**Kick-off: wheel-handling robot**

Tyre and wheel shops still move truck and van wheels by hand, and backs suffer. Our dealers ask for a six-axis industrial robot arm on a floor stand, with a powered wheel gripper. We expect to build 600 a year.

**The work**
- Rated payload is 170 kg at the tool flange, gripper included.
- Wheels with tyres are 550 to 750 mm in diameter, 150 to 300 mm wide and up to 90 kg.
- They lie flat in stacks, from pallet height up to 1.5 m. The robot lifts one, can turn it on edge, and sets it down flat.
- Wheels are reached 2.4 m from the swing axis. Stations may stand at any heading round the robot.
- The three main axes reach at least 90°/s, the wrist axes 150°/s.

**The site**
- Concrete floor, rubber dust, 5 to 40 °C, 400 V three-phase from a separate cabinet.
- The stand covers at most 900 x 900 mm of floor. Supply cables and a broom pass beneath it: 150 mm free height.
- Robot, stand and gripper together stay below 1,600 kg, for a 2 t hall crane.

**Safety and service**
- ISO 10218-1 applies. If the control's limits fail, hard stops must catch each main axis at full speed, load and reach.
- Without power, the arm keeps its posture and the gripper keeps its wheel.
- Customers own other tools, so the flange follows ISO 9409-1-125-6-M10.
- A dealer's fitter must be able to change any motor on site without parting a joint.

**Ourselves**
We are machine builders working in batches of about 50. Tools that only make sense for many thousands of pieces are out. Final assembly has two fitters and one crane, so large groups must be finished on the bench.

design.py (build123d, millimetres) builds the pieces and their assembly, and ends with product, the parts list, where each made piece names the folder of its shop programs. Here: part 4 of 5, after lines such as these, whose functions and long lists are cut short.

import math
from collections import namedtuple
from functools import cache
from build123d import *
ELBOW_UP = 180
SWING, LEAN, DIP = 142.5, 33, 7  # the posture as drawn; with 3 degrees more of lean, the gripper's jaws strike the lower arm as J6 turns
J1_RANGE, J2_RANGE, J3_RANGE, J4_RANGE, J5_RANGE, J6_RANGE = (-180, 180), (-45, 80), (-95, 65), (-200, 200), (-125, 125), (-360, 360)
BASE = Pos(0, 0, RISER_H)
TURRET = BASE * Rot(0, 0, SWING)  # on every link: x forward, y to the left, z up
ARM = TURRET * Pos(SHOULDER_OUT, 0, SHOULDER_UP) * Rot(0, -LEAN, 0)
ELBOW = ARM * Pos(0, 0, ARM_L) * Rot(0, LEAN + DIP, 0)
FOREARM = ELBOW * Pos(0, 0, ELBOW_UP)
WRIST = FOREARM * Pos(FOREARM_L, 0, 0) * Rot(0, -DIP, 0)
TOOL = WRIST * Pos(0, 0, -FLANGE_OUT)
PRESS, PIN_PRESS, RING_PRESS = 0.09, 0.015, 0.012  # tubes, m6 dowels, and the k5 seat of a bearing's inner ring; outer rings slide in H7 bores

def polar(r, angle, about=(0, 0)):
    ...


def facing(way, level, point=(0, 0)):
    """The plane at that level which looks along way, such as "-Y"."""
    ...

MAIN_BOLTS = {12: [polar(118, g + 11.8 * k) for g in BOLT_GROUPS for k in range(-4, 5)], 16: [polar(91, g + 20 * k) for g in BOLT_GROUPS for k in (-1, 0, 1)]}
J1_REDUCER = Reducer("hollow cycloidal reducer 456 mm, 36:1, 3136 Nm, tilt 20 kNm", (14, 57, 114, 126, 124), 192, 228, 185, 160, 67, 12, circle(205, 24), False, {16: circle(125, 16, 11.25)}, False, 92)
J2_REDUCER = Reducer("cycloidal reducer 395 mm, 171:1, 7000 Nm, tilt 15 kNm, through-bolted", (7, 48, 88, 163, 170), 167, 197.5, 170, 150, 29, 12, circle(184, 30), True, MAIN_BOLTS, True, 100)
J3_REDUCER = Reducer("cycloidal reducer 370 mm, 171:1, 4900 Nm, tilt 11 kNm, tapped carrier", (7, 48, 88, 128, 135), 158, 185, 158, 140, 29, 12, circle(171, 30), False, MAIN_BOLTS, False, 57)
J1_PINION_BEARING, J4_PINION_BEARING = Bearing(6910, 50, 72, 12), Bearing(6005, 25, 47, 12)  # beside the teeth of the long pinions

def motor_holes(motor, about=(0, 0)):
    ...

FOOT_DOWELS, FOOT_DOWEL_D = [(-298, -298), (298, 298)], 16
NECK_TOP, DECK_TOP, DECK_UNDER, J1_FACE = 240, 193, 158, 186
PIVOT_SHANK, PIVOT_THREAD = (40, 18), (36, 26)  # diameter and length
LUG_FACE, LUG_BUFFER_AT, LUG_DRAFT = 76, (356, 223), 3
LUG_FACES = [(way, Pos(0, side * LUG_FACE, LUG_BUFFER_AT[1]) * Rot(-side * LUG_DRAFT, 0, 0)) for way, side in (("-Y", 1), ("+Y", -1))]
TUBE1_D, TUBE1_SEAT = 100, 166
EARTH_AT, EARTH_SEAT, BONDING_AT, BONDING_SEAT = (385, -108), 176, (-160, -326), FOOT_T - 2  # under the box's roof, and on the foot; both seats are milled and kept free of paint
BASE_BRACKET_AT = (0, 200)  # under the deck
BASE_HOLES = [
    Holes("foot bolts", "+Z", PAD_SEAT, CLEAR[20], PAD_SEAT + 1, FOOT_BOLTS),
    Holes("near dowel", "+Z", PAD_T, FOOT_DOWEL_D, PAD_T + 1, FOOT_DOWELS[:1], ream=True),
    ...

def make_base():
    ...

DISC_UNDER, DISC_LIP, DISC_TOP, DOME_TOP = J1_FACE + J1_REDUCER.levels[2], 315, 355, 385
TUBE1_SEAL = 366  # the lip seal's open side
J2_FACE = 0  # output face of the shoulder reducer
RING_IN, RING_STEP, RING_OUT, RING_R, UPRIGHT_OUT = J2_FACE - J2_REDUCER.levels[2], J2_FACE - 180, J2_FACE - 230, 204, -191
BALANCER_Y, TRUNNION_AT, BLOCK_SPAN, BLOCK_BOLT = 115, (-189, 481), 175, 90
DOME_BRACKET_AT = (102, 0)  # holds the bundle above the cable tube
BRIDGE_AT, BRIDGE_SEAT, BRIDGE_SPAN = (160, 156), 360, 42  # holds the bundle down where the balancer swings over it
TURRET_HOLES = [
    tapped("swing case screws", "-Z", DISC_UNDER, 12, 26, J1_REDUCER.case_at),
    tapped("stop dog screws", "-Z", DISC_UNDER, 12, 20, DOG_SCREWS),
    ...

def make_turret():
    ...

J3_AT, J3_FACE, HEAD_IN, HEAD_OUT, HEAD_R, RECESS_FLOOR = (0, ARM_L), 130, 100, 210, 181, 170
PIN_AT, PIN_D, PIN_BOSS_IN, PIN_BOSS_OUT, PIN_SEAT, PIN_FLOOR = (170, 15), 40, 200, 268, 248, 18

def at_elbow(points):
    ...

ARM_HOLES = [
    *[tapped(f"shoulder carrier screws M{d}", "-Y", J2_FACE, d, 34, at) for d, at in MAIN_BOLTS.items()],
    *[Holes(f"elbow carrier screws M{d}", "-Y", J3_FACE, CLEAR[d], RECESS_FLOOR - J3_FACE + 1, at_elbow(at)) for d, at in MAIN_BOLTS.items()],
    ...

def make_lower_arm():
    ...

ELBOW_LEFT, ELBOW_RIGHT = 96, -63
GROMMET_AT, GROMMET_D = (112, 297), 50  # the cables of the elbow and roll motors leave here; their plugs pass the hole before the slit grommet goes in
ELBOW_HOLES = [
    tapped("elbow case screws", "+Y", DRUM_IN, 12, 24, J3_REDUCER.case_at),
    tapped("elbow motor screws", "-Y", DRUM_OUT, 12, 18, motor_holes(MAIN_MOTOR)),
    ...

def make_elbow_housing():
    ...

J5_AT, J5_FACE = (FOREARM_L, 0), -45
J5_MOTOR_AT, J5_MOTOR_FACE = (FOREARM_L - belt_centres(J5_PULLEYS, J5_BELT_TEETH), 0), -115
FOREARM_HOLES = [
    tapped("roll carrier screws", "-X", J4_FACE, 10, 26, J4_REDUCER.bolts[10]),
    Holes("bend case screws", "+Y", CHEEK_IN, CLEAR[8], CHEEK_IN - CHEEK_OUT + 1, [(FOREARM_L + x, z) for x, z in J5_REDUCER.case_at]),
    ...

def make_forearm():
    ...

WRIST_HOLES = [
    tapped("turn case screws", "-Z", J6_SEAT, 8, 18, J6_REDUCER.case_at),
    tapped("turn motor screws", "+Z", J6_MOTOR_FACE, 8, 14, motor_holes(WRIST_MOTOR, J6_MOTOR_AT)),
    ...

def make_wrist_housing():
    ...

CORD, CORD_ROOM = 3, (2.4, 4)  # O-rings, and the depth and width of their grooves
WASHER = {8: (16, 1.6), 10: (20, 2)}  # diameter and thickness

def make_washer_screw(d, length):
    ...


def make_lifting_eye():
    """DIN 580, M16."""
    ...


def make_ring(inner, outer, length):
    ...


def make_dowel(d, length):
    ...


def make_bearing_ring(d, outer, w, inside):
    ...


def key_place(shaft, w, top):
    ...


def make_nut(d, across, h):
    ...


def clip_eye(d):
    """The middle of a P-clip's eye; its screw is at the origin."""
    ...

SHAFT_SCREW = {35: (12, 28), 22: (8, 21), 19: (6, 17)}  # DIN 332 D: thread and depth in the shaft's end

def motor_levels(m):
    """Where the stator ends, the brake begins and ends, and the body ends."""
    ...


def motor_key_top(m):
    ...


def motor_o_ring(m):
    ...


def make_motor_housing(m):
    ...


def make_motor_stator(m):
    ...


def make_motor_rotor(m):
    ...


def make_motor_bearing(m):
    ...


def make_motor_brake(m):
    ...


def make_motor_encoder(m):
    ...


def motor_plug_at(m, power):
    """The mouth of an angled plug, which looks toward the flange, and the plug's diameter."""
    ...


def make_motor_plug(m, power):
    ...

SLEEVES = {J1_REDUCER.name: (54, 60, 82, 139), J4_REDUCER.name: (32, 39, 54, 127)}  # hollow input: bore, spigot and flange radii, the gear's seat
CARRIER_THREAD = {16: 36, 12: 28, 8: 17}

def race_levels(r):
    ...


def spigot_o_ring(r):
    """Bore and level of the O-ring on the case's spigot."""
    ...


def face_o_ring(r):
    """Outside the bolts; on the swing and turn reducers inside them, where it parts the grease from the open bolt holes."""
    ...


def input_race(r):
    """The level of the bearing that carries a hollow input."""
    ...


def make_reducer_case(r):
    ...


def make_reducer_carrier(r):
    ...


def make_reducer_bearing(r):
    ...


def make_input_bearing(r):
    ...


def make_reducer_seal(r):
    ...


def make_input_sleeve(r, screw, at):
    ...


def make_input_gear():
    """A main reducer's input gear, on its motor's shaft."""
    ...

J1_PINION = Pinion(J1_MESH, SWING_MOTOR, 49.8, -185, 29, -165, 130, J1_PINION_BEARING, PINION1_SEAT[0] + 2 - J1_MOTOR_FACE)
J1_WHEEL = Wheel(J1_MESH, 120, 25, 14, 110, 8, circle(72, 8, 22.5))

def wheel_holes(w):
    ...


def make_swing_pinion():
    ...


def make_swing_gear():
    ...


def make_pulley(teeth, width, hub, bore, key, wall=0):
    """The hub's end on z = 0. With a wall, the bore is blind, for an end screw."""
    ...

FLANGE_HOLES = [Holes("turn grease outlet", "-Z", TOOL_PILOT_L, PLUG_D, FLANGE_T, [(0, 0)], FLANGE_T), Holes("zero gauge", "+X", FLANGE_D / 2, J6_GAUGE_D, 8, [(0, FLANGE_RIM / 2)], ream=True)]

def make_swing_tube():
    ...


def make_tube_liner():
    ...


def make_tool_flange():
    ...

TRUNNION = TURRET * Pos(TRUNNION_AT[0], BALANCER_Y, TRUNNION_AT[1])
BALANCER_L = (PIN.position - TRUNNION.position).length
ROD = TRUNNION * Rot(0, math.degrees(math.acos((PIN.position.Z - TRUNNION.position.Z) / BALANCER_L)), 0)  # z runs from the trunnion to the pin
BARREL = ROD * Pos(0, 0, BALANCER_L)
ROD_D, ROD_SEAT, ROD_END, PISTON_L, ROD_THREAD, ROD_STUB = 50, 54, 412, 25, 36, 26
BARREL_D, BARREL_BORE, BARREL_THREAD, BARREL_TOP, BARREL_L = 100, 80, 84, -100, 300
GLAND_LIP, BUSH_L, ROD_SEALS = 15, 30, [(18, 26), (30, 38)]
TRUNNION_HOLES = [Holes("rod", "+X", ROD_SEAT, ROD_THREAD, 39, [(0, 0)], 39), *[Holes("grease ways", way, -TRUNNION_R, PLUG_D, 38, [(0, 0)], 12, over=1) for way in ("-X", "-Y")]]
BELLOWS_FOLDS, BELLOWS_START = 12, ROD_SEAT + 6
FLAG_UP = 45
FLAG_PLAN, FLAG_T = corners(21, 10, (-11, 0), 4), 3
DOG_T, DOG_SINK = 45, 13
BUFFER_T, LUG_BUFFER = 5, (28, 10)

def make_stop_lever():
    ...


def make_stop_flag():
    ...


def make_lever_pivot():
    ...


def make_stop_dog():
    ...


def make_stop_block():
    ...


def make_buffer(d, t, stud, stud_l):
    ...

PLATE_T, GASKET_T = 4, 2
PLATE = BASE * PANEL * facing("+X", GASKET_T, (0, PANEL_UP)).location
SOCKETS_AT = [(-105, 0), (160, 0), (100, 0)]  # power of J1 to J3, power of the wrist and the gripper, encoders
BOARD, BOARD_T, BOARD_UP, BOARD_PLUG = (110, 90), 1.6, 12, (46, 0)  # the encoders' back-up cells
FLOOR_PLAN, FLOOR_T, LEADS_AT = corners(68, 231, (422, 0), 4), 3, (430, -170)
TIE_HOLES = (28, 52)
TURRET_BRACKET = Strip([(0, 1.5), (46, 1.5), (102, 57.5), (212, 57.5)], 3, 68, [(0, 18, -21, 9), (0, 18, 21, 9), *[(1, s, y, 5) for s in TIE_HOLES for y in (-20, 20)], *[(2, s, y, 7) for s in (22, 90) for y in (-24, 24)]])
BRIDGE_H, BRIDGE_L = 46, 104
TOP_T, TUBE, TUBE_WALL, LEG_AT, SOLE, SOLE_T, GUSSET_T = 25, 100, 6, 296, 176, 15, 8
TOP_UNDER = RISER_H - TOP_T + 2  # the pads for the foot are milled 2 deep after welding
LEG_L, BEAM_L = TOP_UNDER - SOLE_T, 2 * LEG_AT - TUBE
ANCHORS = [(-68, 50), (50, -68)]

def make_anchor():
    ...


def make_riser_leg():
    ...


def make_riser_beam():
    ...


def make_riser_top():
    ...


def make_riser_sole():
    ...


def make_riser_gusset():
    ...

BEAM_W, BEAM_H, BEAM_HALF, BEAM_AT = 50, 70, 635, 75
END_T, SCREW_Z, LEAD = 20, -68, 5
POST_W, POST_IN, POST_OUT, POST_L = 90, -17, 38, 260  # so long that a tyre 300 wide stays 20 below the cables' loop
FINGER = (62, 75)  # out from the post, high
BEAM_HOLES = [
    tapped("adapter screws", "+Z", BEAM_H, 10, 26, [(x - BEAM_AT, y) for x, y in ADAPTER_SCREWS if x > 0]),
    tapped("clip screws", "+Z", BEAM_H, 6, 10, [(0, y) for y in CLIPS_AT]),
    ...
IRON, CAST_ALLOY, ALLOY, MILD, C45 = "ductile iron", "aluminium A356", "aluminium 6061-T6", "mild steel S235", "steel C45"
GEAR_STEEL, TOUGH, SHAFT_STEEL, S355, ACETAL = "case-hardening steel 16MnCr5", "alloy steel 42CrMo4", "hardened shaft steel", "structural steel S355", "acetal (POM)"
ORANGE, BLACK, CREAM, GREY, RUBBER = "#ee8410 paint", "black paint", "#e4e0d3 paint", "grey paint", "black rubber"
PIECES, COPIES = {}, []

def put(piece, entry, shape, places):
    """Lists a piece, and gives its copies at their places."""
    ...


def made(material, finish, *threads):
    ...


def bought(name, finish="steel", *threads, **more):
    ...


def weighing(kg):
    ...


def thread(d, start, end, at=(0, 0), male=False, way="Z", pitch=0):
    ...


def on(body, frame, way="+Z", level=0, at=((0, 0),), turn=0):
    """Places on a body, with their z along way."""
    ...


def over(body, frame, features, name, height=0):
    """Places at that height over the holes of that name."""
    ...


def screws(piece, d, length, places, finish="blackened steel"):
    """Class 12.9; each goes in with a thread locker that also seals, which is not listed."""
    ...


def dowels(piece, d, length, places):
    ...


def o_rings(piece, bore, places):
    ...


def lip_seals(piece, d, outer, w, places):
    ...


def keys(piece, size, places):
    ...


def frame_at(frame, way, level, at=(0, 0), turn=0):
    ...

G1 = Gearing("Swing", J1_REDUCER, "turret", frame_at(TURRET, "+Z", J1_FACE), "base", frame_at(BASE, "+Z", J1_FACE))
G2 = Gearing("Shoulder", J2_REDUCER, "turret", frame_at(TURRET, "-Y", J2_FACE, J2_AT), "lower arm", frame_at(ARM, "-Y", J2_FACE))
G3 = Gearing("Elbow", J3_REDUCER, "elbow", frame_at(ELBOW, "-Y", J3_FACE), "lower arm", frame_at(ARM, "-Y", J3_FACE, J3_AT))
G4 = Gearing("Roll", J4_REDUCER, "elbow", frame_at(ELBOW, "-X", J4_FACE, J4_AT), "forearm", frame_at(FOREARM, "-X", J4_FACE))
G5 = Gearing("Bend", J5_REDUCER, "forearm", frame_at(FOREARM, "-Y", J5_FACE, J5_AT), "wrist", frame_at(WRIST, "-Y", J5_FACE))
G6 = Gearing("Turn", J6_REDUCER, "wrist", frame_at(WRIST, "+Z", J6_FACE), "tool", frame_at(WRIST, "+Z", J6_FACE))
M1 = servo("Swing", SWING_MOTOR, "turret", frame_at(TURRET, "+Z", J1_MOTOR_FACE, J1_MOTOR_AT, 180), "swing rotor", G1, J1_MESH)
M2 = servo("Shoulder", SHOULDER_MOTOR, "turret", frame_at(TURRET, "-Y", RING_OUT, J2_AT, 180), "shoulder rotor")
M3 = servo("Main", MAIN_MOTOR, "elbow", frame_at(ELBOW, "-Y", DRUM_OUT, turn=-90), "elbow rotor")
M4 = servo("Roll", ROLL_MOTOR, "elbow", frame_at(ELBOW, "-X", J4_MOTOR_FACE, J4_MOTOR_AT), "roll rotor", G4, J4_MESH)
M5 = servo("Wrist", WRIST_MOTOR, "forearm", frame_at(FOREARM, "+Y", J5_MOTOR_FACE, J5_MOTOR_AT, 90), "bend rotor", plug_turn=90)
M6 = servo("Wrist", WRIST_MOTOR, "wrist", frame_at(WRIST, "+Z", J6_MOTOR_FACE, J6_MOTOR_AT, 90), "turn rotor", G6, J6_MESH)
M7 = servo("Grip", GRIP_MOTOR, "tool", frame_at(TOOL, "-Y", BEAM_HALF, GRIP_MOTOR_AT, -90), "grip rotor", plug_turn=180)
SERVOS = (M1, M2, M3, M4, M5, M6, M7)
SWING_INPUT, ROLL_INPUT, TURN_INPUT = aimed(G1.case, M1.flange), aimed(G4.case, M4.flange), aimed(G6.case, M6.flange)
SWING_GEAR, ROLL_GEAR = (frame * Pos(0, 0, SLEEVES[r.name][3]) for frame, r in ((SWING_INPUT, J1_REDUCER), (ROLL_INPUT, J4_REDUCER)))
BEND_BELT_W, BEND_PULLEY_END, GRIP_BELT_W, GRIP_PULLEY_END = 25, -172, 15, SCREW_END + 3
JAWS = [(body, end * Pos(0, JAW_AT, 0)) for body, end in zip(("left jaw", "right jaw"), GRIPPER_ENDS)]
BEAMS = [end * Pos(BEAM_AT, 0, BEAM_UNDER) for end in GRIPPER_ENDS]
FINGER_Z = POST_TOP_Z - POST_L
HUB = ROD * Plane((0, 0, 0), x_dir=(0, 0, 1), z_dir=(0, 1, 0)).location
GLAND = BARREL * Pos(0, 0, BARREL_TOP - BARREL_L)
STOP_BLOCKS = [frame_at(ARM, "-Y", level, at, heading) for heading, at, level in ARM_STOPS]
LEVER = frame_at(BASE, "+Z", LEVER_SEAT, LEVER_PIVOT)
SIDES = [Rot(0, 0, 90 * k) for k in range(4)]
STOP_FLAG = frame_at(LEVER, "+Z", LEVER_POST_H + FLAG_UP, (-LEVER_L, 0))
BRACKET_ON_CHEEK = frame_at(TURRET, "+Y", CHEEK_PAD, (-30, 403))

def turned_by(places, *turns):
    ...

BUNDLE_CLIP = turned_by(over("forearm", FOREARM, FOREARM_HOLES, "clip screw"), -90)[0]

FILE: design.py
TOP_CLIP, BACK_CLIP, FRONT_CLIP = turned_by(over("wrist", WRIST, WRIST_HOLES, "clip screws"), 90, 0, 90)
BEAM_CLIPS = over("tool", BEAMS[0], BEAM_HOLES, "clip screws")
# Each clip is a size under what it holds, so that its rubber lining grips: the gripper's pair is 13 across, that of J6 14, and all four 16.3.
CLIP_D, TURN_CLIP_D, BUNDLE_CLIP_D, PAIR_CLIPS = 12, 13, 15, [TOP_CLIP, FRONT_CLIP, *BEAM_CLIPS]


def plug_place(s, power):
    (x, _, z), d = motor_plug_at(s.motor, power)
    return s.flange * Pos(x, 0, z + 2.9 * d) * Rot(0, s.plug_turn * (1 if power else -1), 0) * Pos(-x, 0, -z - 2.9 * d)


def motor_part(label, part):
    """One part of the motors of one size."""
    servos = [s for s in SERVOS if s.label == label]
    m = servos[0].motor
    d, depth = SHAFT_SCREW[m.shaft]
    fixed = [(s.body, s.flange) for s in servos]
    make, share, finish, places, *threads = {
        "housing": (make_motor_housing, 0.25, BLACK, fixed),
        "stator": (make_motor_stator, 0.42, "copper", fixed),
        "rotor": (make_motor_rotor, 0.19, "steel", [(s.rotor_body, s.rotor) for s in servos], thread(d, -m.shaft_l, depth - m.shaft_l)),
        "bearing": (make_motor_bearing, 0, "steel", [(body, flange * Pos(0, 0, z)) for body, flange in fixed for z in (2, motor_levels(m)[2])]),
        "brake": (make_motor_brake, 0, "blackened steel", fixed),
        "encoder": (make_motor_encoder, 0.01, "green plastic", fixed),
        "power plug": (lambda m: make_motor_plug(m, True), 0.006, "nickel", [(s.body, plug_place(s, True)) for s in servos]),
        "encoder plug": (lambda m: make_motor_plug(m, False), 0.004, "nickel", [(s.body, plug_place(s, False)) for s in servos]),
    }[part]
    return put(f"{label} motor {part}", bought(m.name, finish, *threads, **weighing(m.kg * share)), make(m), places)


def reducer_part(g, part):
    r = g.reducer
    case_threads = [thread(r.case_screw, r.levels[2], r.levels[1], p) for p in r.case_at if r.case_tapped]
    carrier_threads = [thread(d, 0, CARRIER_THREAD[d], p) for d, at in r.bolts.items() for p in at if not r.through]
    make, share, finish, places, threads = {
        "case": (make_reducer_case, 0.38, ORANGE, [(g.case_body, g.case)], case_threads),
        "carrier": (make_reducer_carrier, 0.55, "steel", [(g.carrier_body, g.carrier)], carrier_threads),
        "input bearing": (make_input_bearing, 0, "steel", [(g.carrier_body, g.carrier * Pos(0, 0, input_race(r)))], []),
        "bearing": (make_reducer_bearing, 0, "steel", [(g.case_body, g.case * Pos(0, 0, z)) for z in race_levels(r)], []),
        "seal": (make_reducer_seal, 0, RUBBER, [(g.case_body, g.case * Pos(0, 0, r.levels[0]))], []),
    }[part]
    return put(f"{g.label} reducer {part}", bought(r.name, finish, *threads, **weighing(r.kg * share)), make(r), places)


def reducer_input(g, shape, places, *threads, share=0.028):
    return put(f"{g.label} reducer input", bought(g.reducer.name, "steel", *threads, **weighing(g.reducer.kg * share)), shape, places)


def sleeve_input(g, wheel, body, frame):
    seat = SLEEVES[g.reducer.name][3]
    return reducer_input(g, make_input_sleeve(g.reducer, wheel.screw, wheel.at), on(body, frame), *[thread(wheel.screw, seat, seat - 11, p) for p in wheel.at])


def case_o_rings(piece, *gearings):
    bore, level = spigot_o_ring(gearings[0].reducer)
    return o_rings(piece, bore, [(g.case_body, g.case * Pos(0, 0, level)) for g in gearings])


def carrier_o_rings(piece, *gearings):
    return o_rings(piece, face_o_ring(gearings[0].reducer), [(g.carrier_body, g.carrier * Pos(0, 0, CORD_ROOM[0] / 2)) for g in gearings])


def motor_o_rings(piece, *servos):
    return o_rings(piece, motor_o_ring(servos[0].motor), [(s.body, s.flange * Pos(0, 0, CORD_ROOM[0] / 2)) for s in servos])


def motor_keys(piece, *servos):
    return keys(piece, servos[0].motor.key, [(s.rotor_body, s.rotor * key_place(s.motor.shaft, s.motor.key[0], motor_key_top(s.motor))) for s in servos])


def motor_screws(piece, length, *servos):
    m = servos[0].motor
    return screws(piece, m.screw, length, [p for s in servos for p in on(s.body, s.flange, "+Z", m.flange, motor_holes(m))])


def pinion_screw(piece, s, pinion):
    return screws(piece, SHAFT_SCREW[s.motor.shaft][0], pinion.screw_l, on(s.rotor_body, s.rotor, "-Z", pinion.seat))


def ball_bearing(piece, b, inside, places):
    name = f"deep groove ball bearing {b.number}, {b.d} x {b.outer} x {b.w}" if b is J1_PINION_BEARING else f"BEARING {b.number}"
    return put(piece, bought(name), make_bearing_ring(b.d, b.outer, b.w, inside), places)


def pinion_bearing(piece, s, pinion, inside):
    return ball_bearing(piece, pinion.bearing, inside, on(s.rotor_body if inside else s.body, s.rotor, "+Z", pinion.journal))


def pulley(piece, teeth, width, start, end, bore, key, shaft_end, body, frame):
    """From level start to end along the frame's z, drawn against the shaft's end by a screw."""
    shape = make_pulley(teeth, width, end - start - width - 5, bore, key, end - shaft_end)
    return put(piece, bought(f"timing pulley HTD 5M, {teeth} teeth, for {width} mm, bore {bore} with keyway", "aluminium", material=ALLOY), shape, on(body, frame, "+Z", start))


def both_jaws(way="+Z", level=0, at=((0, 0),)):
    return [p for body, jaw in JAWS for p in on(body, jaw, way, level, at)]


GRIP_PADS = both_jaws("-Y", POST_IN - FINGER[0], [(0, FINGER_Z + FINGER[1] / 2)])
BEND_MOTOR_OUT, GRIP_MOTOR_OUT = frame_at(M5.rotor, "-Z", 0), frame_at(M7.rotor, "-Z", 0)
BEND_END, BEND_MOTOR_END, GRIP_MOTOR_END = J5_FACE - BEND_PULLEY_END, J5_MOTOR_FACE - BEND_PULLEY_END, GRIP_PULLEY_END - BEAM_HALF
BALL_SCREW_NAME = f"ball screw 25 x {LEAD}, left and right hand, with two flanged nuts"
RAIL_NAME, SOCKET_NAME, EYE_NAME = "roller profile rail 25 with two long carriages, 1200 Nm", "heavy-duty connector 24B, six modules, 500 V, contacts to 70 A, keyed", "spherical plain bearing GE40, 40 x 62 x 28, maintenance-free"

GREASED = [("turret", TURRET, TURRET_HOLES), ("lower arm", ARM, ARM_HOLES), ("elbow", ELBOW, ELBOW_HOLES), ("forearm", FOREARM, FOREARM_HOLES), ("wrist", WRIST, WRIST_HOLES),
           ("tool", TOOL, FLANGE_HOLES), ("balancer rod", HUB, TRUNNION_HOLES)]
GREASE_PLUGS = [p for body, frame, holes in GREASED for f in holes if "grease" in f.name for p in over(body, frame, [f], f.name)]


# ---------------------------------------------------------------- harness
def stations(body, frame, *rows):
    """Points of a cable's way on a body, each with its heading."""
    return [(body, (frame * Pos(*row[:3])).position, (frame * Pos(*row[3:])).position - frame.position) for row in rows]


def beside(way, u, v):
    """The way of one cable in a bundle, u and v off its middle."""
    across, out = Vector(0, 1, 0), []
    for body, at, heading in way:
        along = heading.normalized()
        across = (across - along * across.dot(along)).normalized()
        out.append((body, at + across * u + along.cross(across) * v, along))
    return out


def through(clip, way, d=CLIP_D):
    """The eye of a P-clip, passed along its own y or against it."""
    return stations(*clip, (*clip_eye(d), 0, way, 0))

def cable(d, finish, way):
    return {"d": d, "finish": finish, "through": [[body, list(at), list(heading.normalized())] for body, at, heading in way]}


SLEEVE_D, ENCODER_D, CLOTH = 50, 6, "#8d8a84 fabric"
# From its tie in the base the bundle lies in one slack turn on the tray, and rises through the tube to its tie on the turret.
# These 1.5 m take the 180 degrees of J1 with 120 degrees a metre, of the 180 that torsion cable bears.
LOOP_D, LOOP_TIE = 72, (BASE_BRACKET_AT[0], BASE_BRACKET_AT[1] - 10, 72)
SWING_LOOP = stations("base", BASE, (*LOOP_TIE, -1, 0, 0), (-95, 179, 60, -1, -0.35, -0.15), (-169, 125, 53, -0.6, -0.8, 0), (-202, 18, 55, -0.05, -1, 0.05), (-186, -94, 64, 0.35, -0.95, 0.1), (-139, -162, 76, 0.75, -0.65, 0.15),
                      (-68, -202, 88, 0.95, -0.25, 0.15), (58, -201, 102, 1, 0.25, 0.05), (164, -143, 103, 0.7, 0.7, -0.1), (195, -96, 93, 0.3, 0.95, -0.25), (198, -43, 77, -0.2, 0.95, -0.3), (175, -1, 62, -0.65, 0.7, -0.25),
                      (135, 27, 52, -0.95, 0.35, -0.1), (85, 33, 55, -1, -0.05, 0.25), (39, 23, 75, -0.75, -0.35, 0.55), (10, 7, 112, -0.4, -0.25, 0.9), (0, 0, 160, 0, 0, 1))
IN_BASE = stations("base", BASE, (290, 60, 72, -1, 0.4, 0), (190, 125, 72, -1, 0.7, 0), (90, 180, 72, -1, 0.3, 0)) + SWING_LOOP
IN_SWING = stations("turret", TURRET, (0, 0, 385, 0, 0, 1))
TO_SLEEVE = stations("turret", TURRET, (8, 0, 448, 0.4, 0, 1), (60, 0, 496, 1, 0.05, 0), (138, 16, 462, 0.7, 0.3, -1), (172, 70, 392, 0.1, 1, -0.6),  # forward over the bracket, and low under the balancer
                     (*BRIDGE_AT, BRIDGE_SEAT + BRIDGE_H / 2, -0.15, 1, 0), (110, 218, 412, -0.2, 1, 0.1))
SLEEVE = [
    *stations("turret", TURRET, (160, 277, 408, 1, 0.05, -0.1), (305, 298, 363, 1, 0.1, -0.4), (450, 305, 328, 1, 0.05, 0.1), (535, 320, 440, 0, 0.1, 1), (500, 328, 575, -0.5, 0.05, 1)),
    *stations("lower arm", ARM, (50, 338, 60, -0.15, 0, 1), (38, 338, 228, -0.1, 0, 1), (5, 326, 435, -0.12, -0.08, 1), (-12, 312, 600, 0, -0.08, 1), (32, 293, 835, 0.2, -0.04, 1), (89, 309, 1044, 0.3, 0.15, 1)),
    *stations("elbow", ELBOW, (76, 359, 146, -0.25, -0.25, 1), (76, 262, 254, 0.1, -1, 0.45), (88, 150, 270, -0.3, -1, 0), (42, 112, 262, -0.7, -1, -0.1)),  # 730 free over the elbow, for all of J3
]
IN_ELBOW = stations("elbow", ELBOW, (32, 70, 260, 0, -1, -0.1))
TO_WRIST = stations("elbow", ELBOW, (70, 15, 225, 1, -0.6, -0.6), (160, 0, ELBOW_UP, 1, 0, 0)) + stations("forearm", FOREARM, (365, 0, 0, 1, 0, 0), (600, 25, -25, 1, 0.15, -0.2))
OUT_OF_ELBOW = stations("elbow", ELBOW, (85, 10, 290, 0.6, -1, 0.1), (GROMMET_AT[0], ELBOW_RIGHT + 8, GROMMET_AT[1], 0, -1, 0), (115, -150, 298, 0, -1, -0.1), (125, -228, 215, 0, 0, -1))
# The four cables that cross J5 are clipped on both sides of it. Between the clips 470 hang free, of which the far end of its range takes 450 at most.
OVER_BEND_MOTOR = stations("forearm", FOREARM, (700, 10, 45, 1, -0.3, 0.8), (790, -25, 86, 1, -0.4, 0.1), (890, -64, 78, 1, -0.3, 0)) + through(BUNDLE_CLIP, 1, BUNDLE_CLIP_D)
TO_TURN_MOTOR = [
    *stations("forearm", FOREARM, (1007, -80, 42, 0, 0.3, -1), (963, -40, -56, -0.2, 0.3, -1), (988, -30, -140, 1, -0.2, 0)),
    *stations("wrist", WRIST, (-124, -52, -30, 0.1, -0.2, 1), (-104, -60, 26, 0.6, 0.3, 0.7)), *through(BACK_CLIP, 1, TURN_CLIP_D), *stations("wrist", WRIST, (-108, 2, 10, -0.3, 0.3, -1), (-112, 20, -34, 0.1, 0.8, -0.7)),
]
PAST_WRIST = [
    *stations("forearm", FOREARM, (998, -62, 50, -0.2, 0.7, -1), (958, -8, -10, -0.2, 0.5, -1), (982, 2, -68, 1, -0.1, 0)),
    *stations("wrist", WRIST, (-138, -24, 5, 0.1, -0.3, 1), (-88, -48, 90, 1, -0.1, 0.6)), *through(TOP_CLIP, -1), *stations("wrist", WRIST, (78, -50, 58, 0.7, 0, -1)), *through(FRONT_CLIP, -1),
    *stations("wrist", WRIST, (128, -90, -160, 0.2, -0.7, -1)),
]
SERVICE_LOOP = stations("tool", TOOL, (140, -275, -85, 0, -0.1, -1), (135, -200, -168, 0, 1, -0.2), (135, -105, -160, 0, 1, 0.35), (135, -25, -105, 0, 1, 1))
ALONG_BEAM = stations("tool", TOOL, (124, 75, -10, -0.1, 1, 0.7), (92, 128, 26, -1, 0.7, -0.3)) + [p for clip in BEAM_CLIPS for p in through(clip, 1)] + stations("tool", TOOL, (57, 405, 10, 0, 0.8, 0.7))
FLOOR_LEADS = [
    (30, stations("base", PLATE, (*SOCKETS_AT[0], PLATE_T + 132, 0, 0, 1)) + stations("base", Location(), (745, -105, 375, 0.6, 0, -1), (765, -100, 190, -0.2, 0.1, -1), (610, -45, 20, -1, 0.1, -0.15), (400, -40, 15, -1, 0.1, 0), (-380, 150, 15, -1, 0.3, 0))),
    (20, stations("base", PLATE, (*SOCKETS_AT[1], PLATE_T + 132, 0, 0, 1)) + stations("base", Location(), (700, 155, 385, 0, -0.1, -1), (605, 135, 205, -0.8, 0, -0.7), (380, 120, 32, -1, 0, -0.4), (200, 128, 10, -1, 0.1, 0), (-380, 215, 10, -1, 0.2, 0))),
    (16, stations("base", PLATE, (*SOCKETS_AT[2], PLATE_T + 132, 0, 0, 1)) + stations("base", Location(), (695, 105, 385, 0, 0, -1), (600, 100, 205, -0.8, 0, -0.7), (380, 90, 30, -1, 0, -0.4), (200, 100, 8, -1, 0.1, 0), (-380, 190, 8, -1, 0.2, 0))),
]
GREY_LEADS = stations("base", PLATE, (SOCKETS_AT[2][0], -48, -14, 0, 0, -1)) + stations(  # signal lines of the cell; they leave through the gland in the box's floor
    "base", BASE, (365, 45, 125, -0.4, -1, 0.5), (365, -105, 135, 0.5, -1, -0.3), (*LEADS_AT, 55, 0, 0, -1), (*LEADS_AT, -10, 0, 0, -1)) + stations(
    "base", Location(), (470, -240, 272, -0.3, -1, 0), (400, -290, 338, -0.8, -0.3, 1), (312, -335, 422, -0.3, -1, 0), (318, -395, 350, 0.3, -0.4, -1), (374, -450, 222, 0.3, -0.4, -1), (412, -600, 30, 0, -1, -0.4),
    (343, -850, 16, -1, -0.6, 0), (226, -834, 16, -1, 0.4, 0))
EARTH_LEAD = stations("base", PLATE, (SOCKETS_AT[0][0], 36, -14, 0, 0, -1)) + stations("base", BASE, (EARTH_AT[0] + 21, EARTH_AT[1], EARTH_SEAT - 3.4, -1, 0, 0))
BOARD_LEAD = stations("base", PLATE, (*BOARD_PLUG, -BOARD_UP - BOARD_T, 0, 0, -1), (70, 3, -42, 1, 0, 0), (SOCKETS_AT[2][0] - 11, 6, -14, 0, 0, 1))


def socket_end(socket, k):
    return stations("base", PLATE, (SOCKETS_AT[socket][0], 12 * (k - 3), -14, 0, 0, -1))


def plug_end(s, power):
    return stations(s.body, plug_place(s, power), (*motor_plug_at(s.motor, power)[0], 0, 0, 1))


def motor_cables():
    """Power with the brake's pair, and the encoder's line, from the sockets to each motor."""
    up_the_arm = IN_SWING + TO_SLEEVE + SLEEVE + IN_ELBOW
    routes = [  # motor, diameter of its power cable, the way in the bundle, both cables' places there, the way alone, and their place across that
        (M1, 11, IN_SWING, ((0, -27), (12, -25)), stations("turret", TURRET, (-65, -70, 435, -0.6, -1, 0), (-92, -190, 445, 0.1, -1, 0), (-52, -278, 485, 0.5, -0.3, 1)), 0),
        (M2, 13, IN_SWING, ((-20, -18), (-27, -7)), stations("turret", TURRET, (50, -70, 435, 0.4, -1, 0), (68, -190, 425, 0.1, -1, 0), (190, -255, 430, 1, -0.2, 0.1), (335, -285, 480, 1, -0.5, 0.5)), 0),
        (M3, 11, up_the_arm, ((12, 11), (1, 17)), OUT_OF_ELBOW + stations("elbow", ELBOW, (160, -190, 112, 0.2, 1, -0.7), (165, -110, 40, -0.2, 0.3, -1)), 6),
        (M4, 9, up_the_arm, ((-13, 11), (-17, 1)), OUT_OF_ELBOW + stations("elbow", ELBOW, (95, -195, 122, -0.8, 0.7, -0.3), (0, -138, 114, -1, 0.2, 0)), -6),
        (M5, 8, up_the_arm + TO_WRIST, ((5, 0), (12, -4)), [], 0),
        (M6, 8, up_the_arm + TO_WRIST, ((-4, 2), (-9, -6)), beside(OVER_BEND_MOTOR, 0, 3.5) + TO_TURN_MOTOR, 0),
        (M7, 7, up_the_arm + TO_WRIST, ((0, -8), (7, -11)), beside(OVER_BEND_MOTOR, 0, -4) + PAST_WRIST + SERVICE_LOOP + ALONG_BEAM, 0),
    ]
    return [cable(d if power else ENCODER_D, "#e8621c plastic" if power and s in (M5, M6) else RUBBER,
                  socket_end(int(k > 2) if power else 2, k) + beside(IN_BASE[::-1], *lanes[not power])[::-1] + beside(bundle, *lanes[not power])
                  + beside(alone, ENCODER_D / 2 if power else -d / 2, across) + plug_end(s, power))
            for k, (s, d, bundle, lanes, alone, across) in enumerate(routes) for power in (True, False)]


def tie(station, d, finish="white plastic"):
    body, at, along = station
    return cable(3, finish, stations(body, Plane(at, z_dir=along).location, *[(*polar(d / 2 + 1, a), 0, *polar(1, a + 90), 0) for a in range(0, 361, 90)]))


def clamps():
    """The ties that hold the bundle below and above J1, so that it twists between them, and the steel bands on the cuffs of the bellows."""
    back = DOME_BRACKET_AT[0] - 44
    loop = [(back, 0, 0, 1), (back, 30, 0, 1), (back - 6, 35, -1, 0), (0, 30, -1, -0.3), (-34, -4, 0, -1), (0, -38, 1, 0), (back - 6, -35, 1, 0), (back, -30, 0, 1), (back, 0, 0, 1)]
    cuffs = stations("balancer rod", ROD, (0, 0, BELLOWS_START + 5, 0, 0, 1)) + stations("balancer barrel", GLAND, (0, 0, -GLAND_LIP / 2, 0, 0, 1))
    r = LOOP_D / 2 + 1.5
    below = [(-r - 0.5, 15.5, 1, 0), (7 - r, 22, 0.6, 0.8), (0, r, 1, 0), (r, 0, 0, -1), (0, -r, -1, 0), (-r - 7, 7, 0, 1), (-r - 0.5, 15.5, 1, 0)]  # through the bracket's hole, round the bundle, and back round the bracket's end
    return [cable(3, "white plastic", stations("base", BASE * Pos(LOOP_TIE), *[(0, y, z, 0, u, v) for y, z, u, v in below])),
            cable(3, "white plastic", stations("turret", TURRET, *[(x, y, DOME_TOP + 20, u, v, 0) for x, y, u, v in loop])),
            *[tie(cuff, d + 4, "steel") for cuff, d in zip(cuffs, (ROD_D, BARREL_D))]]


def dress():
    """The cloth sleeves, with the slack that lies gathered below the elbow, and their ties."""
    slack = stations("lower arm", ARM, (55, 296, 929, 0.3, 0.08, 1)) + SLEEVE[10:11] + stations("lower arm", ARM, (108, 326, 1112, 0.3, 0.25, 1))
    slope = BRACKET_ON_CHEEK * Pos(TURRET_BRACKET.path[1][0], 0, TURRET_BRACKET.path[1][1]) * Rot(0, -45, 0)
    on_bracket = [cable(3, "white plastic", stations("turret", slope, (s, -20, -8, 0, 0, 1), (s, -15, 3, 0, 1, 0), (s, 15, 3, 0, 1, 0), (s, 20, -8, 0, 0, -1))) for s in TIE_HOLES]
    return [cable(LOOP_D, CLOTH, SWING_LOOP), cable(SLEEVE_D, CLOTH, SLEEVE), cable(74, CLOTH, slack), cable(34, CLOTH, SERVICE_LOOP), cable(24, CLOTH, OVER_BEND_MOTOR[:-1]),
            *[tie(SLEEVE[k], SLEEVE_D) for k in (0, 1, 4, 6, 7, 8, 9, 11, 12)], tie(SLEEVE[10], 74), *on_bracket]


# ---------------------------------------------------------------- order of assembly
def copies(piece, *bodies):
    return [c for c in COPIES if c.piece == piece and (not bodies or c.body in bodies)]


def names(piece, *bodies):
    return [c.name for c in copies(piece, *bodies)]


def unit(sold_as, *bodies):
    return [c.name for c in COPIES if PIECES[c.piece].get("bought") == sold_as and (not bodies or c.body in bodies)]


def heading(frame, way):
    return [round(v, 6) for v in (frame * Pos(facing(way, 0).z_dir)).position - frame.position]


def first(what):
    return [{"put": what}]


def bring(what, frame, way, travel):
    return [{"put": what, "from": heading(frame, way), "travel": travel}]


def fit(piece, *bodies, way="+Z", travel=0, only=slice(None)):
    """Brings each copy in along an axis of its own; those that come the same way share a step."""
    steps = {}
    for c in copies(piece, *bodies)[only]:
        towards = heading(c.place, way)
        steps.setdefault(tuple(round(v, 3) for v in towards), {"put": [], "from": towards, "travel": travel or round(c.height + 5)})["put"].append(c.name)
    return list(steps.values())


def fit_close(piece, away, *bodies, travel=0):
    """Where something stands over its place, each copy comes in from the side first; away gives that side."""
    return [{"put": [c.name], "path": [[v * (travel or round(c.height + 5)) for v in heading(c.place, "+Z")], list(away(c.place.position))]} for c in copies(piece, *bodies)]


def off_axis(frame, reach):
    def away(point):
        x, y, _ = (frame.inverse() * Pos(point)).position
        return (frame * Pos(Vector(x, y).normalized() * reach)).position - frame.position
    return away


def group(name, *steps):
    return [{"group": name, "steps": [step for some in steps for step in some]}]


def stretch(piece, *bodies):
    """Rubber rings are stretched or folded into their grooves; "opened" is the nearest word."""
    return [{"put": [name], "in_place": "opened"} for name in names(piece, *bodies)]


def slip_on(belt):
    """An endless belt goes on with its small pulley; the motor is drawn back in its slots, and then screwed tight. "wound" is the nearest word."""
    return [{"put": names(belt), "in_place": "wound"}]


def motor_group(name, s, key, *steps):
    return group(name, first(unit(s.motor.name, s.body, s.rotor_body)), fit(key, s.rotor_body, way="+X", travel=12), *steps)


def rings(label, k=0):
    return [names(f"{label} bearing {ring} ring")[k] for ring in ("outer", "inner")]


def reducer_alone(g):
    return first([name for name in unit(g.reducer.name) if g not in (G2, G3) or "input" not in name])


def order():
    riser = group("riser", first(names("Riser top")), fit("Riser leg", way="-Z", travel=20), *[bring([name], BASE, "-Z", 320) for name in names("Riser beam")], fit("Riser sole", way="-Z"), fit("Riser gusset", way="+X", travel=40))
    swing_reducer = group("swing reducer", reducer_alone(G1), fit("Swing gear"), fit("Swing gear screw"), stretch("Swing case O-ring"), fit("Swing carrier O-ring", way="-Z"))
    turret = group("turret", first(names("Turret")), fit("Swing tube seal", travel=100), swing_reducer, bring(["@swing reducer"], TURRET, "-Z", 80), fit("Swing case screw"), fit("Stop dog dowel"), fit("Stop dog", way="-Z"), fit("Stop dog screw"),
                   fit("Harness bracket", "turret", travel=20), fit_close("Harness screw", lambda _: Vector(heading(TURRET, "+X")) * 600, "turret")[:2], fit("Bundle bridge", travel=20), fit("Harness screw", "turret", only=slice(2, 4)))
    base = group("base", first(names("Base")), fit("Roof screw"), fit("Lug buffer"), fit("Tube liner", travel=90), fit("Swing tube", travel=240), turret, bring(["@turret"], BASE, "+Z", 220), fit("Swing carrier screw"),
                 fit("Harness bracket", "base", travel=170), fit("Harness screw", "base", travel=170), fit("Earth lug", travel=200), fit("Earth screw", travel=200, only=slice(1, 2)), fit("Loop tray", way="-Z", travel=20), fit("Loop tray screw"))
    floor = group("box floor", first(names("Box floor")), fit("Cable gland"), fit("Gland nut", travel=15))
    swing_pinion = group("swing pinion", first(names("Swing pinion")), bring(rings("Swing pinion"), M1.rotor, "+Z", 140))
    swing_motor = motor_group("swing motor", M1, "Main motor key", swing_pinion, bring(["@swing pinion"], M1.rotor, "-Z", 60), fit("Swing pinion screw"), fit("Main motor O-ring", way="-Z", travel=200, only=slice(1)))
    arm = group("lower arm", first(names("Lower arm")),
                group("shoulder reducer", reducer_alone(G2), stretch("Shoulder case O-ring"), fit("Shoulder carrier O-ring", way="-Z")), bring(["@shoulder reducer"], ARM, "-Y", 60),
                fit("Shoulder carrier screw M12"), fit("Shoulder carrier screw M16"), fit("Stop block"), fit("Stop block screw"),
                fit("Long crush cup", travel=10), fit("Short crush cup", travel=10), fit("Crush cup screw", travel=105), fit("Stop buffer"))
    shoulder_motor = motor_group("shoulder motor", M2, "Main motor key", fit("Shoulder reducer input", way="-Z", travel=60), fit("Input gear screw", M2.rotor_body), fit("Main motor O-ring", way="-Z", travel=120, only=slice(1, 2)))
    elbow = group("elbow", first(names("Elbow housing")), fit("Roll tube seal", travel=100),
                  group("elbow reducer", reducer_alone(G3), stretch("Main case O-ring"), fit("Main carrier O-ring", way="-Z")), bring(["@elbow reducer"], ELBOW, "+Y", 70), fit("Elbow case screw"))
    elbow_motor = motor_group("elbow motor", M3, "Main motor key", fit("Elbow reducer input", way="-Z", travel=60), fit("Input gear screw", M3.rotor_body), fit("Main motor O-ring", "elbow", way="-Z", travel=120))
    turn_reducer = group("turn reducer", reducer_alone(G6), fit("Turn shaft key", way="+X"), fit("Turn gear", travel=30), bring(rings("Turn"), WRIST, "+Z", 15), stretch("Turn case O-ring"), fit("Turn carrier O-ring", way="-Z"))
    turn_motor = motor_group("turn motor", M6, "Wrist motor key", fit("Turn pinion", way="-Z"), fit("Turn pinion screw"), fit("Wrist motor O-ring", "wrist", way="-Z", travel=70))
    wrist = group("wrist", first(names("Wrist housing")), turn_reducer, bring(["@turn reducer"], WRIST, "-Z", 80), fit("Turn case screw"),
                  group("seal ring", first(names("Seal ring")), fit("Tool flange seal")), bring(["@seal ring"], WRIST, "-Z", 25), fit("Seal ring screw"), fit("Tool flange", way="-Z"), fit("Tool flange screw"), fit("Grease plug", "wrist", "tool"),
                  group("bend reducer", reducer_alone(G5), stretch("Bend case O-ring"), fit("Bend carrier O-ring", way="-Z"), bring(rings("Bend"), FOREARM, "-Y", 60)), bring(["@bend reducer"], WRIST, "-Y", 20), fit("Bend carrier screw"),
                  turn_motor, bring(["@turn motor"], WRIST, "+Z", 160), fit("Wrist motor screw", "wrist"), fit("Cable clip", "wrist"), fit("Turn cable clip"), fit("Harness screw", "wrist"))
    bend_motor = motor_group("bend motor", M5, "Wrist motor key")
    forearm = group("forearm", first(names("Forearm")), fit("Roll tube", travel=40),
                    group("roll reducer", reducer_alone(G4), stretch("Roll case O-ring"), fit("Roll carrier O-ring", way="-Z")), bring(["@roll reducer"], FOREARM, "-X", 190), fit("Roll carrier screw"), fit("Roll gear", travel=60), fit("Roll gear screw"),
                    bend_motor, bring(["@bend motor"], FOREARM, "+Y", 300), fit("Bend motor screw"), fit("Bend motor nut", travel=20), wrist, bring(["@wrist"], FOREARM, "+Y", 90), fit("Bend case screw"), fit("Bend shaft seal", way="-Z", travel=55),
                    fit("Bend shaft key", way="+X"), fit("Bend pulley"), fit("Bend motor pulley"), fit("Pulley screw", "bend shaft"), fit("Bend motor pulley screw"),
                    slip_on("Bend belt"), fit("Grease plug", "forearm"), fit("Belt cover"), fit("Belt cover screw"), fit("Bundle clip"), fit("Harness screw", "forearm"))
    roll_motor = motor_group("roll motor", M4, "Roll motor key", fit("Roll pinion", way="-Z", travel=50), fit("Roll pinion screw", travel=180), bring(rings("Roll pinion"), M4.rotor, "-Z", 15), fit("Wrist motor O-ring", "elbow", way="-Z", travel=205))
    gland = group("gland", first(names("Balancer gland")), fit("Gland bush", way="-Z"), stretch("Rod seal"), stretch("Back-up ring")[:1], stretch("Barrel O-ring")[:1])
    cap = group("cap", first(names("Balancer cap")), bring(unit(EYE_NAME), BARREL, "+Y", 35), stretch("Back-up ring")[1:], stretch("Barrel O-ring")[1:],
                fit("Valve seal"), fit("Filling valve"), fit("Pressure gauge"), fit("Burst plug"))
    hub = group("trunnion", first(names("Trunnion")), fit("Needle bearing"))
    balancer = group("balancer", first(names("Balancer rod")), fit("Balancer piston"), gland, bring(["@gland"], ROD, "-Z", 400), fit("Balancer barrel", travel=100), cap, bring(["@cap"], BARREL, "+Z", 50),
                     fit("Bellows", way="-Z", travel=360), hub, bring(["@trunnion"], ROD, "-Z", 35), fit("Trunnion shaft", travel=160), fit("Thrust bearing", way="-Z", travel=60))
    plate = group("connector plate", first(names("Connector plate")), fit("Socket", travel=20), fit("Socket screw"), fit("Board spacer"), fit("Board screw", only=slice(4, 8)), fit("Battery board"), fit("Board screw", only=slice(4)))
    spindle = group("spindle", first(unit(BALL_SCREW_NAME)), fit("Nut block", way="-Z", travel=280), fit("Ball nut screw"), fit("Bearing retainer", way="-Z", travel=80),
                    bring(rings("Screw"), TOOL, "+Y", 70), bring(rings("Screw", 1), TOOL, "-Y", 20))
    jaws = [group(body, first(names("Jaw post", body)), fit("Jaw finger", body, way="-Y", travel=20), fit("Finger screw", body),
                  fit("Jaw strap", body, way="-Z"), fit("Pad keeper", body), fit("Strap screw", body), fit("Grip pad", body), fit("Grip pad screw", body), fit("Jaw plate", body), fit("Post screw", body)) for body, _ in JAWS]
    grip_motor = motor_group("grip motor", M7, "Wrist motor key")
    gripper = group(  # built on the bench; it hangs on the adapter by eight screws from above, and comes off as a whole
        "gripper", first(names("Drive end plate")), *[bring([name], TOOL, "-Y", 20) for name in names("Gripper beam")], fit("Rail"), fit("Rail screw"),
        bring(names("Carriage", "left jaw"), TOOL, "-Y", 1200), bring(names("Carriage", "right jaw"), TOOL, "-Y", 200),
        spindle, bring(["@spindle"], TOOL, "-Y", 70), fit("Retainer screw"), fit("Lock spacer", travel=50), fit("Lock nut", travel=45), fit("Idle end plate", way="-Z", travel=30), fit("Gripper dowel"), fit("End plate screw"),
        fit("Jaw bumper"), fit("Bumper screw"), fit("Cable clip", "tool"), fit("Harness screw", "tool"), jaws[0], bring(["@left jaw"], TOOL, "-Z", 30), jaws[1], bring(["@right jaw"], TOOL, "-Z", 30), fit("Carriage screw"),
        fit_close("Nut block screw", lambda at: Vector(heading(TOOL, "+X")) * math.copysign(200, (TOOL.inverse() * Pos(at)).position.X), travel=32),
        grip_motor, bring(["@grip motor"], TOOL, "-Y", 60), fit_close("Grip motor screw", lambda _: Vector(heading(TOOL, "-Y")) * 150), fit("Grip motor nut"), fit("Ball screw key", way="+X"), fit("Grip pulley"), fit("Grip motor pulley"),
        fit("Pulley screw", "ball screw"), fit("Grip motor pulley screw"), slip_on("Grip belt"),
        fit("Grip belt cover"), fit("Grip cover screw"))
    return [step for some in (
        riser, first(["@riser"]), fit_close("Anchor", off_axis(BASE, 300), travel=20), fit_close("Anchor washer", off_axis(BASE, 300), travel=60), fit_close("Anchor nut", off_axis(BASE, 300), travel=60), base, bring(["@base"], BASE, "+Z", 50), fit("Foot dowel"), fit_close("Foot bolt", off_axis(BASE, 500)), fit("Lifting eye", travel=30), fit("Earth screw", only=slice(1)),
        swing_motor, bring(["@swing motor"], TURRET, "+Z", 210), fit("Swing motor screw"),
        arm, bring(["@lower arm"], TURRET, "+Y", 135), fit("Shoulder case screw"), shoulder_motor, bring(["@shoulder motor"], TURRET, "-Y", 130), fit("Main motor screw", "turret"),
        balancer, [{"put": ["@balancer"], "path": [[v * 200 for v in heading(ROD, "-Z")], [0, 0, 85], [v * 700 for v in heading(TURRET, "-X")]]}], fit("Bearing block", travel=55), fit("Bearing block screw"), fit("Trunnion shaft screw"),
        bring(names("Short spacer") + names("Long spacer"), BARREL, "+Z", 100), fit("Balancer pin", travel=260), fit("Balancer pin screw"),
        elbow, bring(["@elbow"], ARM, "-Y", 70), fit("Elbow carrier screw M12"), fit("Elbow carrier screw M16"), elbow_motor, bring(["@elbow motor"], ELBOW, "-Y", 130), fit("Main motor screw", "elbow"),
        forearm, bring(["@forearm"], FOREARM, "+X", 120), fit_close("Roll case screw", off_axis(G4.case, 40)), roll_motor, bring(["@roll motor"], ELBOW, "-X", 205), fit("Wrist motor screw", "elbow"),
        group("stop lever", first(names("Stop lever")), fit("Flag spacer"), fit("Stop flag"), fit("Stop flag screw")), bring(["@stop lever"], BASE, "+X", 100), fit("Lever pivot"),
        floor, bring(["@box floor"], BASE, "-Z", 60), fit("Box floor screw"), fit("Plate gasket"), plate, bring(["@connector plate"], PLATE, "+Z", 50), fit("Connector plate screw"), fit("Hood", travel=40),
        fit("Turret bracket", travel=20), fit("Turret bracket screw"), fit("Harness saddle"), fit("Harness bracket", "elbow", travel=20), fit("Harness screw", "lower arm", "elbow"),
        fit("Grommet"), fit("Elbow lid"), fit("Elbow lid screw"),
        fit("Gallery plug"), fit("Grease plug", "turret", "lower arm", "elbow", "balancer rod"), fit("Hole cap"),
        fit("Tool dowel", way="-Z"), fit("Gripper adapter", way="-Z"), fit("Adapter screw"), gripper, bring(["@gripper"], TOOL, "-Z", 60), fit_close("Beam screw", off_axis(TOOL, 250), travel=48),
    ) for step in some]


# ---------------------------------------------------------------- joins and joints
def joins():
    """Tubes are pressed in with retaining compound, and the reducers' faces get flange sealant round their bolts; neither is listed."""

    def pairs(a, b, how):
        return [[x, y, how] for x, y in zip(a, b if len(b) > 1 else b * len(a))]

    legs = names("Riser leg")
    welds = [*pairs(legs, names("Riser top"), "weld"), *pairs(names("Riser sole"), legs, "weld"), *pairs(names("Riser beam"), legs, "weld"), *pairs(names("Riser beam"), legs[-1:] + legs[:-1], "weld"),
             *pairs(names("Riser beam"), names("Riser top"), "weld"), *pairs(names("Riser gusset"), [legs[k + turn] for k in range(4) for turn in (0, -1)], "weld")]
    pressed = [("Swing tube", "Base"), ("Swing tube seal", "Turret"), ("Roll tube", "Forearm"), ("Roll tube seal", "Elbow housing"), ("Bend shaft seal", "Forearm"), ("Tool flange seal", "Seal ring"),
               ("Swing pinion bearing inner ring", "Swing pinion"), ("Roll pinion bearing inner ring", "Roll pinion"), ("Bend bearing inner ring", "Bend reducer input"), ("Turn bearing inner ring", "Turn reducer input"),
               ("Needle bearing", "Trunnion"), ("Gland bush", "Balancer gland"), ("Foot dowel", "Riser top"), ("Stop dog dowel", "Turret"), ("Tool dowel", "Tool flange"), ("Grommet", "Elbow housing"),
               ("Screw bearing inner ring", "Ball screw"), ("Eye bearing ring", "Balancer cap")]
    in_beams = [name for name in names("Gripper beam") for _ in range(4)]
    return [*welds, *[j for a, b in pressed for j in pairs(names(a), names(b), "press")], *pairs(names("Gripper dowel"), in_beams, "press"), *pairs(names("Stop buffer"), names("Long crush cup") + names("Short crush cup"), "press")]


def joint(name, on_body, moves, frame, way, limits=None, kind="hinge", **more):
    return {"name": name, "type": kind, "on": on_body, "moves": moves, "at": list(frame.position), "axis": heading(frame, way), **({"range": list(limits)} if limits else {}), **more}


def drive(name, s, rated, peak, speed):
    return {"joint": name, "by": [names(f"{s.label} motor stator", s.body)[0], names(f"{s.label} motor rotor", s.rotor_body)[0]], "rated": rated, "peak": peak, "speed": speed, "brake": True}


def reduced(follows, axis, g, ratio):
    return {"follows": follows, "drive": axis, "ratio": ratio, "between": [f"{g.label} reducer input-1", f"{g.label} reducer carrier-1"], "unit": True}


def geared(follows, axis, label, mesh):
    return {"follows": follows, "drive": axis, "ratio": -mesh.wheel / mesh.pinion, "between": [f"{label} pinion-1", f"{label} gear-1"]}


def from_pose(limits, pose):
    return [limit - pose for limit in limits]


def balancer_travel():
    lengths = [((ARM * Rot(0, k + LEAN, 0) * Pos(PIN_AT[0], BALANCER_Y, PIN_AT[1])).position - TRUNNION.position).length - BALANCER_L for k in range(J2_RANGE[0], J2_RANGE[1] + 1)]
    return math.floor(min(lengths)), math.ceil(max(lengths))


if __name__ == "__main__":
    assembly = Compound(children=[
        *put("Base", made(IRON, ORANGE), make_base(), on("base", BASE)),  # Base
        *put("Turret", made(IRON, ORANGE), make_turret(), on("turret", TURRET)),  # Turret
        *put("Lower arm", made(IRON, ORANGE), make_lower_arm(), on("lower arm", ARM)),  # Lower arm
        *put("Elbow housing", made(IRON, ORANGE), make_elbow_housing(), on("elbow", ELBOW)),  # Elbow housing
        *put("Forearm", made(CAST_ALLOY, ORANGE), make_forearm(), on("forearm", FOREARM)),  # Forearm
        *put("Wrist housing", made(IRON, ORANGE), make_wrist_housing(), on("wrist", WRIST)),  # Wrist housing
        *put("Tool flange", made(C45, "blackened steel"), make_tool_flange(), on("tool", TOOL)),  # Tool flange
        *put("Riser top", made(MILD, CREAM), make_riser_top(), on("base", Location(), "+Z", TOP_UNDER)),  # Riser top
        *put("Riser leg", made(MILD, CREAM), make_riser_leg(), [("base", side * Pos(LEG_AT, LEG_AT, SOLE_T)) for side in SIDES]),  # Riser leg
        *put("Riser beam", made(MILD, CREAM), make_riser_beam(), [p for side in SIDES for p in on("base", side, "+Y", -BEAM_L / 2, [(LEG_AT, TOP_UNDER - TUBE / 2)])]),  # Riser beam
        *put("Riser sole", made(MILD, CREAM), make_riser_sole(), [("base", side * Pos(LEG_AT, LEG_AT, 0)) for side in SIDES]),  # Riser sole
        *put("Riser gusset", made(MILD, CREAM), make_riser_gusset(), [p for side in SIDES for y in (LEG_AT, -LEG_AT) for p in on("base", side, "-Y", y + GUSSET_T / 2, [(LEG_AT + TUBE / 2, SOLE_T)])]),  # Riser gusset
        *put("Anchor", bought("wedge anchor M16", "zinc steel", thread(16, 70, 20, male=True)), make_anchor(), [p for side in SIDES for p in on("base", side * Pos(LEG_AT, LEG_AT, 0), at=ANCHORS)]),  # Anchor
        *put("Anchor washer", bought("ISO7089 M16", "zinc steel"), make_ring(17, 30, 3), [p for side in SIDES for p in on("base", side * Pos(LEG_AT, LEG_AT, SOLE_T), at=ANCHORS)]),  # Anchor washer
        *put("Anchor nut", bought("ISO4032 M16", "zinc steel"), make_nut(16, 24, 14.8), [p for side in SIDES for p in on("base", side * Pos(LEG_AT, LEG_AT, SOLE_T + 3), at=ANCHORS)]),  # Anchor nut
        *screws("Foot bolt", 20, 60, over("base", BASE, BASE_HOLES, "foot bolts"), "zinc steel"),  # Foot bolt
        *dowels("Foot dowel", FOOT_DOWEL_D, 70, on("base", BASE, "+Z", -20, FOOT_DOWELS)),  # Foot dowel
        *put("Lifting eye", bought("lifting eye bolt M16, DIN 580", "zinc steel", thread(16, 0, -27, male=True)), make_lifting_eye(), turned_by(over("base", BASE, BASE_HOLES, "lifting eyes"), 45, -45, 45, -45)),  # Lifting eye
        *put("Earth screw", bought("earthing screw M8 x 16 with captive serrated washer, zinc plated, fitted dry", "zinc steel", thread(8, 0, WASHER[8][1] - 16, male=True)), make_washer_screw(8, 16),
             over("base", BASE, BASE_HOLES, "earth screw") + over("base", BASE, BASE_HOLES, "inner earth screw", 2)),  # Earth screw
        *screws("Roof screw", 6, 10, over("base", BASE, BASE_HOLES, "roof screws"), ORANGE),  # Roof screw
        # J1
        *reducer_part(G1, "case"),  # Swing reducer case
        *reducer_part(G1, "carrier"),  # Swing reducer carrier
        *reducer_part(G1, "bearing"),  # Swing reducer bearing
        *reducer_part(G1, "seal"),  # Swing reducer seal
        *reducer_part(G1, "input bearing"),  # Swing reducer input bearing
        *sleeve_input(G1, J1_WHEEL, "swing gear", SWING_INPUT),  # Swing reducer input
        *case_o_rings("Swing case O-ring", G1),  # Swing case O-ring
        *carrier_o_rings("Swing carrier O-ring", G1),  # Swing carrier O-ring
        *screws("Swing case screw", 12, 80, on("turret", G1.case, "-Z", J1_REDUCER.levels[1], J1_REDUCER.case_at)),  # Swing case screw
        *screws("Swing carrier screw", 16, 60, on("base", BASE, "-Z", DECK_UNDER, J1_REDUCER.bolts[16])),  # Swing carrier screw
        *put("Swing gear", made(GEAR_STEEL, "steel"), make_swing_gear(), on("swing gear", SWING_GEAR)),  # Swing gear
        *screws("Swing gear screw", 8, 25, over("swing gear", SWING_GEAR, wheel_holes(J1_WHEEL), "screws")),  # Swing gear screw
        *put("Swing pinion", made(GEAR_STEEL, "steel"), make_swing_pinion(), on("swing rotor", M1.rotor)),  # Swing pinion

        *pinion_screw("Swing pinion screw", M1, J1_PINION),  # Swing pinion screw
        *pinion_bearing("Swing pinion bearing outer ring", M1, J1_PINION, False),  # Swing pinion bearing outer ring
        *pinion_bearing("Swing pinion bearing inner ring", M1, J1_PINION, True),  # Swing pinion bearing inner ring
        *put("Swing tube", made(C45, "steel"), make_swing_tube(), on("base", BASE, "+Z", TUBE1_SEAT)),  # Swing tube
        *put("Tube liner", made(ACETAL, "white plastic"), make_tube_liner(), on("base", BASE, "+Z", TUBE1_SEAT)),  # Tube liner
        *lip_seals("Swing tube seal", TUBE1_D, TUBE1_D + 20, 12, on("turret", TURRET, "-Z", TUBE1_SEAL + 12)),  # Swing tube seal
        *motor_part("Swing", "housing"),  # Swing motor housing
        *motor_part("Swing", "stator"),  # Swing motor stator
        *motor_part("Swing", "rotor"),  # Swing motor rotor
        *motor_part("Swing", "bearing"),  # Swing motor bearing
        *motor_part("Swing", "brake"),  # Swing motor brake
        *motor_part("Swing", "encoder"),  # Swing motor encoder
        *motor_part("Swing", "power plug"),  # Swing motor power plug
        *motor_part("Swing", "encoder plug"),  # Swing motor encoder plug
        *motor_screws("Swing motor screw", 40, M1),  # Swing motor screw
        *put("Stop lever", made(TOUGH, ORANGE), make_stop_lever(), on("stop lever", LEVER)),  # Stop lever
        *put("Flag spacer", bought(f"steel spacer sleeve 16 x 5.3 x {FLAG_UP}", ORANGE), make_ring(5.3, 16, FLAG_UP), on("stop lever", STOP_FLAG, "+Z", -FLAG_UP)),  # Flag spacer
        *put("Stop flag", made(MILD, ORANGE), make_stop_flag(), on("stop lever", STOP_FLAG)),  # Stop flag
        *screws("Stop flag screw", 5, 60, on("stop lever", STOP_FLAG, "+Z", FLAG_T), ORANGE),  # Stop flag screw
        *put("Lever pivot", made(TOUGH, ORANGE, thread(PIVOT_THREAD[0], -3 - PIVOT_SHANK[1], 1 - PIVOT_SHANK[1] - PIVOT_THREAD[1], male=True)), make_lever_pivot(), on("base", LEVER)),  # Lever pivot
        *put("Lug buffer", bought("polyurethane stop buffer {} x {}, 90 Shore A, with stud M8".format(*LUG_BUFFER), RUBBER, thread(8, 0, -12, male=True), material="TPU"), make_buffer(*LUG_BUFFER, 8, 12),
             [p for way, face in LUG_FACES for p in on("base", BASE * face, way, 0, [(LUG_BUFFER_AT[0], 0)])]),  # Lug buffer
        *put("Stop dog", made(S355, ORANGE), make_stop_dog(), on("turret", TURRET, "+Z", DISC_UNDER - DOG_T)),  # Stop dog
        *screws("Stop dog screw", 12, 50, over("turret", TURRET, TURRET_HOLES, "stop dog screws", DOG_T - DOG_SINK)),  # Stop dog screw
        *put("Stop dog dowel", bought("hardened dowel pin 16 m6 x 50, with air flat"), make_dowel(16 + PIN_PRESS, 50), over("turret", TURRET, TURRET_HOLES, "stop dog dowels", -20)),  # Stop dog dowel
        # J2 and J3
        *reducer_part(G2, "case"),  # Shoulder reducer case
        *reducer_part(G2, "carrier"),  # Shoulder reducer carrier
        *reducer_part(G2, "bearing"),  # Shoulder reducer bearing
        *reducer_part(G2, "seal"),  # Shoulder reducer seal
        *reducer_input(G2, make_input_gear(), on("shoulder rotor", M2.rotor), share=0.016),  # Shoulder reducer input
        *reducer_part(G3, "case"),  # Elbow reducer case
        *reducer_part(G3, "carrier"),  # Elbow reducer carrier
        *reducer_part(G3, "bearing"),  # Elbow reducer bearing
        *reducer_part(G3, "seal"),  # Elbow reducer seal
        *reducer_input(G3, make_input_gear(), on("elbow rotor", M3.rotor)),  # Elbow reducer input
        *case_o_rings("Shoulder case O-ring", G2),  # Shoulder case O-ring
        *carrier_o_rings("Shoulder carrier O-ring", G2),  # Shoulder carrier O-ring
        *case_o_rings("Main case O-ring", G3),  # Main case O-ring
        *carrier_o_rings("Main carrier O-ring", G3),  # Main carrier O-ring
        *screws("Input gear screw", 12, 60, [p for s in (M2, M3) for p in on(s.rotor_body, s.rotor, "-Z", -100)]),  # Input gear screw
        *screws("Shoulder case screw", 12, 120, on("turret", G2.case, "+Z", J2_FACE - RING_STEP, J2_REDUCER.case_at), ORANGE),  # Shoulder case screw
        *screws("Shoulder carrier screw M12", 12, 200, on("lower arm", G2.carrier, "+Z", J2_REDUCER.levels[4], MAIN_BOLTS[12])),  # Shoulder carrier screw M12
        *screws("Shoulder carrier screw M16", 16, 200, on("lower arm", G2.carrier, "+Z", J2_REDUCER.levels[4], MAIN_BOLTS[16])),  # Shoulder carrier screw M16
        *screws("Elbow case screw", 12, 60, over("elbow", ELBOW, ELBOW_HOLES, "elbow case screws", J3_REDUCER.levels[2] - J3_REDUCER.levels[1]), ORANGE),  # Elbow case screw
        *screws("Elbow carrier screw M12", 12, 55, on("lower arm", ARM, "+Y", RECESS_FLOOR - 9, at_elbow(MAIN_BOLTS[12])), ORANGE),  # Elbow carrier screw M12
        *screws("Elbow carrier screw M16", 16, 55, on("lower arm", ARM, "+Y", RECESS_FLOOR - 13, at_elbow(MAIN_BOLTS[16])), ORANGE),  # Elbow carrier screw M16
        *motor_part("Shoulder", "housing"),  # Shoulder motor housing
        *motor_part("Shoulder", "stator"),  # Shoulder motor stator
        *motor_part("Shoulder", "rotor"),  # Shoulder motor rotor
        *motor_part("Shoulder", "bearing"),  # Shoulder motor bearing
        *motor_part("Shoulder", "brake"),  # Shoulder motor brake
        *motor_part("Shoulder", "encoder"),  # Shoulder motor encoder
        *motor_part("Shoulder", "power plug"),  # Shoulder motor power plug
        *motor_part("Shoulder", "encoder plug"),  # Shoulder motor encoder plug
        *motor_part("Main", "housing"),  # Main motor housing
        *motor_part("Main", "stator"),  # Main motor stator
        *motor_part("Main", "rotor"),  # Main motor rotor
        *motor_part("Main", "bearing"),  # Main motor bearing
        *motor_part("Main", "brake"),  # Main motor brake
        *motor_part("Main", "encoder"),  # Main motor encoder
        *motor_part("Main", "power plug"),  # Main motor power plug
        *motor_part("Main", "encoder plug"),  # Main motor encoder plug
        *motor_screws("Main motor screw", 35, M2, M3),  # Main motor screw
        *motor_o_rings("Main motor O-ring", M1, M2, M3),  # Main motor O-ring
        *motor_keys("Main motor key", M1, M2, M3),  # Main motor key
        *put("Stop block", made(C45, "blackened steel"), make_stop_block(), [("lower arm", block) for block in STOP_BLOCKS]),  # Stop block
